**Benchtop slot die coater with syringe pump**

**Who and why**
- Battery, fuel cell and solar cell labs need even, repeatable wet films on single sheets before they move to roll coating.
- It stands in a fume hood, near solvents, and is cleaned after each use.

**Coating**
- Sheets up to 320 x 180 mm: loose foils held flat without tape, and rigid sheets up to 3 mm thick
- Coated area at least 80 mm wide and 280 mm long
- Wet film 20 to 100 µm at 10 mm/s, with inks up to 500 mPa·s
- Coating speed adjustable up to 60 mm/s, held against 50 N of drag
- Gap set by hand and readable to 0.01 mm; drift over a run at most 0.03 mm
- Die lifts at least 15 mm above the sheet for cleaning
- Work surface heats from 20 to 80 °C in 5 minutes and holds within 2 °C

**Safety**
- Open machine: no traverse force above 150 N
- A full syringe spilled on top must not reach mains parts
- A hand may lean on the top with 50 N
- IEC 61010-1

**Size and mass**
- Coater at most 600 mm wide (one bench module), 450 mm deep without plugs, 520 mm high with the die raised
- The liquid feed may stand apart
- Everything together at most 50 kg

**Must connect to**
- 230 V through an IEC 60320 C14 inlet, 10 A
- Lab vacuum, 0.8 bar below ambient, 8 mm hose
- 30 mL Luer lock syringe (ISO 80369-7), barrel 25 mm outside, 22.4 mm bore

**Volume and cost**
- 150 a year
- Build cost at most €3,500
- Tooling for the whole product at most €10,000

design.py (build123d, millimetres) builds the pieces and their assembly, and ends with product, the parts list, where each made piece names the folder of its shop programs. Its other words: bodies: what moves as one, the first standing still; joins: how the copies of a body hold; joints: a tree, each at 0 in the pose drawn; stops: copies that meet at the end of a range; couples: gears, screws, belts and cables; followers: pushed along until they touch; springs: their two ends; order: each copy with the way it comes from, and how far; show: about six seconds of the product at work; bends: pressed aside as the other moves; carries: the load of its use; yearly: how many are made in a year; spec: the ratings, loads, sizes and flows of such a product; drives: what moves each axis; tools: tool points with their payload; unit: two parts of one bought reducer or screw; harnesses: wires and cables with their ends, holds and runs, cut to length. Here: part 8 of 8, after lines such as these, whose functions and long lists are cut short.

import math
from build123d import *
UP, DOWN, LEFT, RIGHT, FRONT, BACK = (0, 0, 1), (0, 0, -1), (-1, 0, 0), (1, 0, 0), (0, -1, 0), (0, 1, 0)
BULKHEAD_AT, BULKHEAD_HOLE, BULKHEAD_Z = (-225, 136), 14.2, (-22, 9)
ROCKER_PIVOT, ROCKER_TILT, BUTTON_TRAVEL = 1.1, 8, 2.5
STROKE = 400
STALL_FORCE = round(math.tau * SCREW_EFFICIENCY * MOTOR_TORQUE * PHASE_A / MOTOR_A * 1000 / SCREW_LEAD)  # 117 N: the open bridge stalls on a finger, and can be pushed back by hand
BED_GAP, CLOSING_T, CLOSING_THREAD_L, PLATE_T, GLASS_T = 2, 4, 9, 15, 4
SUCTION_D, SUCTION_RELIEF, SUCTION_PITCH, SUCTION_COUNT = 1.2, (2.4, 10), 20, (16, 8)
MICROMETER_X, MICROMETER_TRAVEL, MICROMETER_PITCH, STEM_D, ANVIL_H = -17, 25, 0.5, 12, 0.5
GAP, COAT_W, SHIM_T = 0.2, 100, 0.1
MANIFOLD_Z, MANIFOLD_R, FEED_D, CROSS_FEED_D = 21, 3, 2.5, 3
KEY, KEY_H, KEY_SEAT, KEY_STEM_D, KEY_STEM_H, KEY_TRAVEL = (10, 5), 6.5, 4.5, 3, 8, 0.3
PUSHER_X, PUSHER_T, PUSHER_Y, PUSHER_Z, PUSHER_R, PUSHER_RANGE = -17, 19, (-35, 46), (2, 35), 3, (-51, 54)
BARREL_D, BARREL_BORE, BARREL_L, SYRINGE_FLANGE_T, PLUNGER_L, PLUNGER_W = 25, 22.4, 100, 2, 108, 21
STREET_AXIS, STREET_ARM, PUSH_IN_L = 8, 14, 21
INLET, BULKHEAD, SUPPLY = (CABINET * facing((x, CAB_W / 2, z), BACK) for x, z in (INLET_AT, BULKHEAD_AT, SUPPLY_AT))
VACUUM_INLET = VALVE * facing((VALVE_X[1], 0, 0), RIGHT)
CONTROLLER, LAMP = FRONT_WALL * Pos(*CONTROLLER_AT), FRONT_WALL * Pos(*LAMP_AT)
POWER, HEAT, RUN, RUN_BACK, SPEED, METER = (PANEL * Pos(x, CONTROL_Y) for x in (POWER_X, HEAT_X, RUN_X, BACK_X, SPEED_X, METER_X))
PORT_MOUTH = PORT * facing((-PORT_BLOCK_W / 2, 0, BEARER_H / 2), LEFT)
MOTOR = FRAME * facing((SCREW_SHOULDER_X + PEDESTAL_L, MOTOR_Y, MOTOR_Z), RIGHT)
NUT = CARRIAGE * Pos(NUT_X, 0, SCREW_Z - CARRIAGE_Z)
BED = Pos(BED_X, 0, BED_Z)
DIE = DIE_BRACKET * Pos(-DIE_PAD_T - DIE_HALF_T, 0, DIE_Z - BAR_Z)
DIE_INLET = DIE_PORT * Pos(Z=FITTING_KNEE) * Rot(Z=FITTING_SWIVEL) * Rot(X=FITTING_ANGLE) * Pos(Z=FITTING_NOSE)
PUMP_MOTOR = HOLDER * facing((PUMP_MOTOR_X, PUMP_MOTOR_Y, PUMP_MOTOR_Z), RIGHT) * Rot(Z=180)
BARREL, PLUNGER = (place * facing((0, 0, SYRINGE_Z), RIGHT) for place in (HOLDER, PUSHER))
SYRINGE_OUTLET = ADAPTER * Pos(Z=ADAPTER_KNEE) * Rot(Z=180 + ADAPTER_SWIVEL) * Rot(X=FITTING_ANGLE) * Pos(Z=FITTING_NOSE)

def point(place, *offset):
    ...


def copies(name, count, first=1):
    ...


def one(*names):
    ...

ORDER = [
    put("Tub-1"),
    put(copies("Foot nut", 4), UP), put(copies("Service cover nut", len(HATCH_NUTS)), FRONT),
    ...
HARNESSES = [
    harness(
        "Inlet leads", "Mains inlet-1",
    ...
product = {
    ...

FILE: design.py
    "drives": [
        {"joint": "traverse", "by": one("Traverse motor", "Traverse motor shaft"), "rated": STALL_FORCE / 2, "peak": STALL_FORCE, "speed": 80, "brake": False},
        {"joint": "pusher", "by": one("Pump motor", "Pump motor shaft"), "rated": 100, "peak": 160, "speed": 0.85, "brake": False},
    ],

    "tools": [{"on": "Die feed half-1", "at": point(DIE), "payload_kg": 0.1}, {"on": "Pusher block-1", "at": point(PLUNGER), "payload_kg": 0.1}],
    "carries": [{"on": one("Glass plate"), "newtons": 50}],
    "harnesses": HARNESSES,
    "order": ORDER,
    "show": [
        {"move": {"heat": 2 * ROCKER_TILT, "run": BUTTON_TRAVEL, "key 9": KEY_TRAVEL, "pusher": 3}, "seconds": 0.4},
        {"move": {"run": 0, "key 9": 0, "traverse": -265, "pusher": 30}, "seconds": 3.4, "steady": True},
        {"move": {"slide lock": 180}, "seconds": 0.2},
        {"move": {"micrometer": 7200, "return": BUTTON_TRAVEL}, "seconds": 0.8},
        {"move": {"return": 0, "traverse": -110}, "seconds": 2, "steady": True},
    ],
    "spec": {
        "grams": 40000,  # coater and pump together, dry
        "volts": 230,
        "watts": 1500,
        "size": [None, None, 449],
        "hot": {"Vacuum plate-1": 100, **dict.fromkeys(copies("Cartridge heater", 4), 180)},
        "mates": [
            ["Tub-1", "cutout 48", point(CONTROLLER), FRONT],
            ["Motor plate-1", "NEMA 23 mount", point(MOTOR), LEFT],
            ["Motor hanger-1", "NEMA 17 mount", point(PUMP_MOTOR), LEFT],
            ["Nut housing-1", "nut housing 16", point(NUT), LEFT],
            ["Pedestal-1", "BK 12 base"],
            ["Idle support-1", "housing seat 6000"],
            ["Guide rail-1", "mini rail 15"],
            ["Control panel-1", "16 hole", point(RUN), FRONT],
            ["Port block-1", "G1/8 port", point(PORT_MOUTH), LEFT],
            ["Vacuum fitting-1", "push-in 8", point(VACUUM_INLET, 0, 0, PUSH_IN_L), RIGHT],
        ],
        "work": [
            {"drive": "traverse", "by": "motor", "out": "traverse", "travel": STROKE, "newtons": 50, "rated": STALL_FORCE / 2},
            {"drive": "pusher", "by": "motor", "out": "pusher", "travel": PUSHER_RANGE[1] - PUSHER_RANGE[0], "newtons": 80, "rated": 100},
            {"drive": "micrometer", "by": "finger", "out": "gap", "travel": MICROMETER_TRAVEL},
        ],
        "loads": [
            {"on": "Pusher block-1", "newtons": 100, "way": LEFT, "at": point(PLUNGER)},
            {"in": "Die feed half-1", "bar": 2.5},
        ],
        "flows": [
            {"of": "coating ink", "bar": 2.5, "in": point(DIE_INLET, 0, 0, -1), "out": point(DIE, -MANIFOLD_R / 2, COAT_W / 2 - 5, MANIFOLD_Z), "bore": 2},
            {"of": "coating ink", "bar": 2.5, "in": point(BARREL, 0, 0, BARREL_L - 5), "out": point(SYRINGE_OUTLET, 0, 0, -1), "bore": 2},
            {"of": "air", "bar": -0.8, "in": point(BED, SUCTION_PITCH / 2, SUCTION_PITCH / 2, PLATE_T - 1), "out": point(PORT_MOUTH, 0, 0, PUSH_IN_L - 1), "bore": SUCTION_D},
            {"of": "air", "bar": -0.8, "in": point(VACUUM_INLET, 0, 0, PUSH_IN_L - 1), "out": point(BULKHEAD, 0, 0, BULKHEAD_Z[0] + 1), "open": {"vacuum": 0}, "shut": {"vacuum": 90}, "bore": 5},
        ],
    },
}
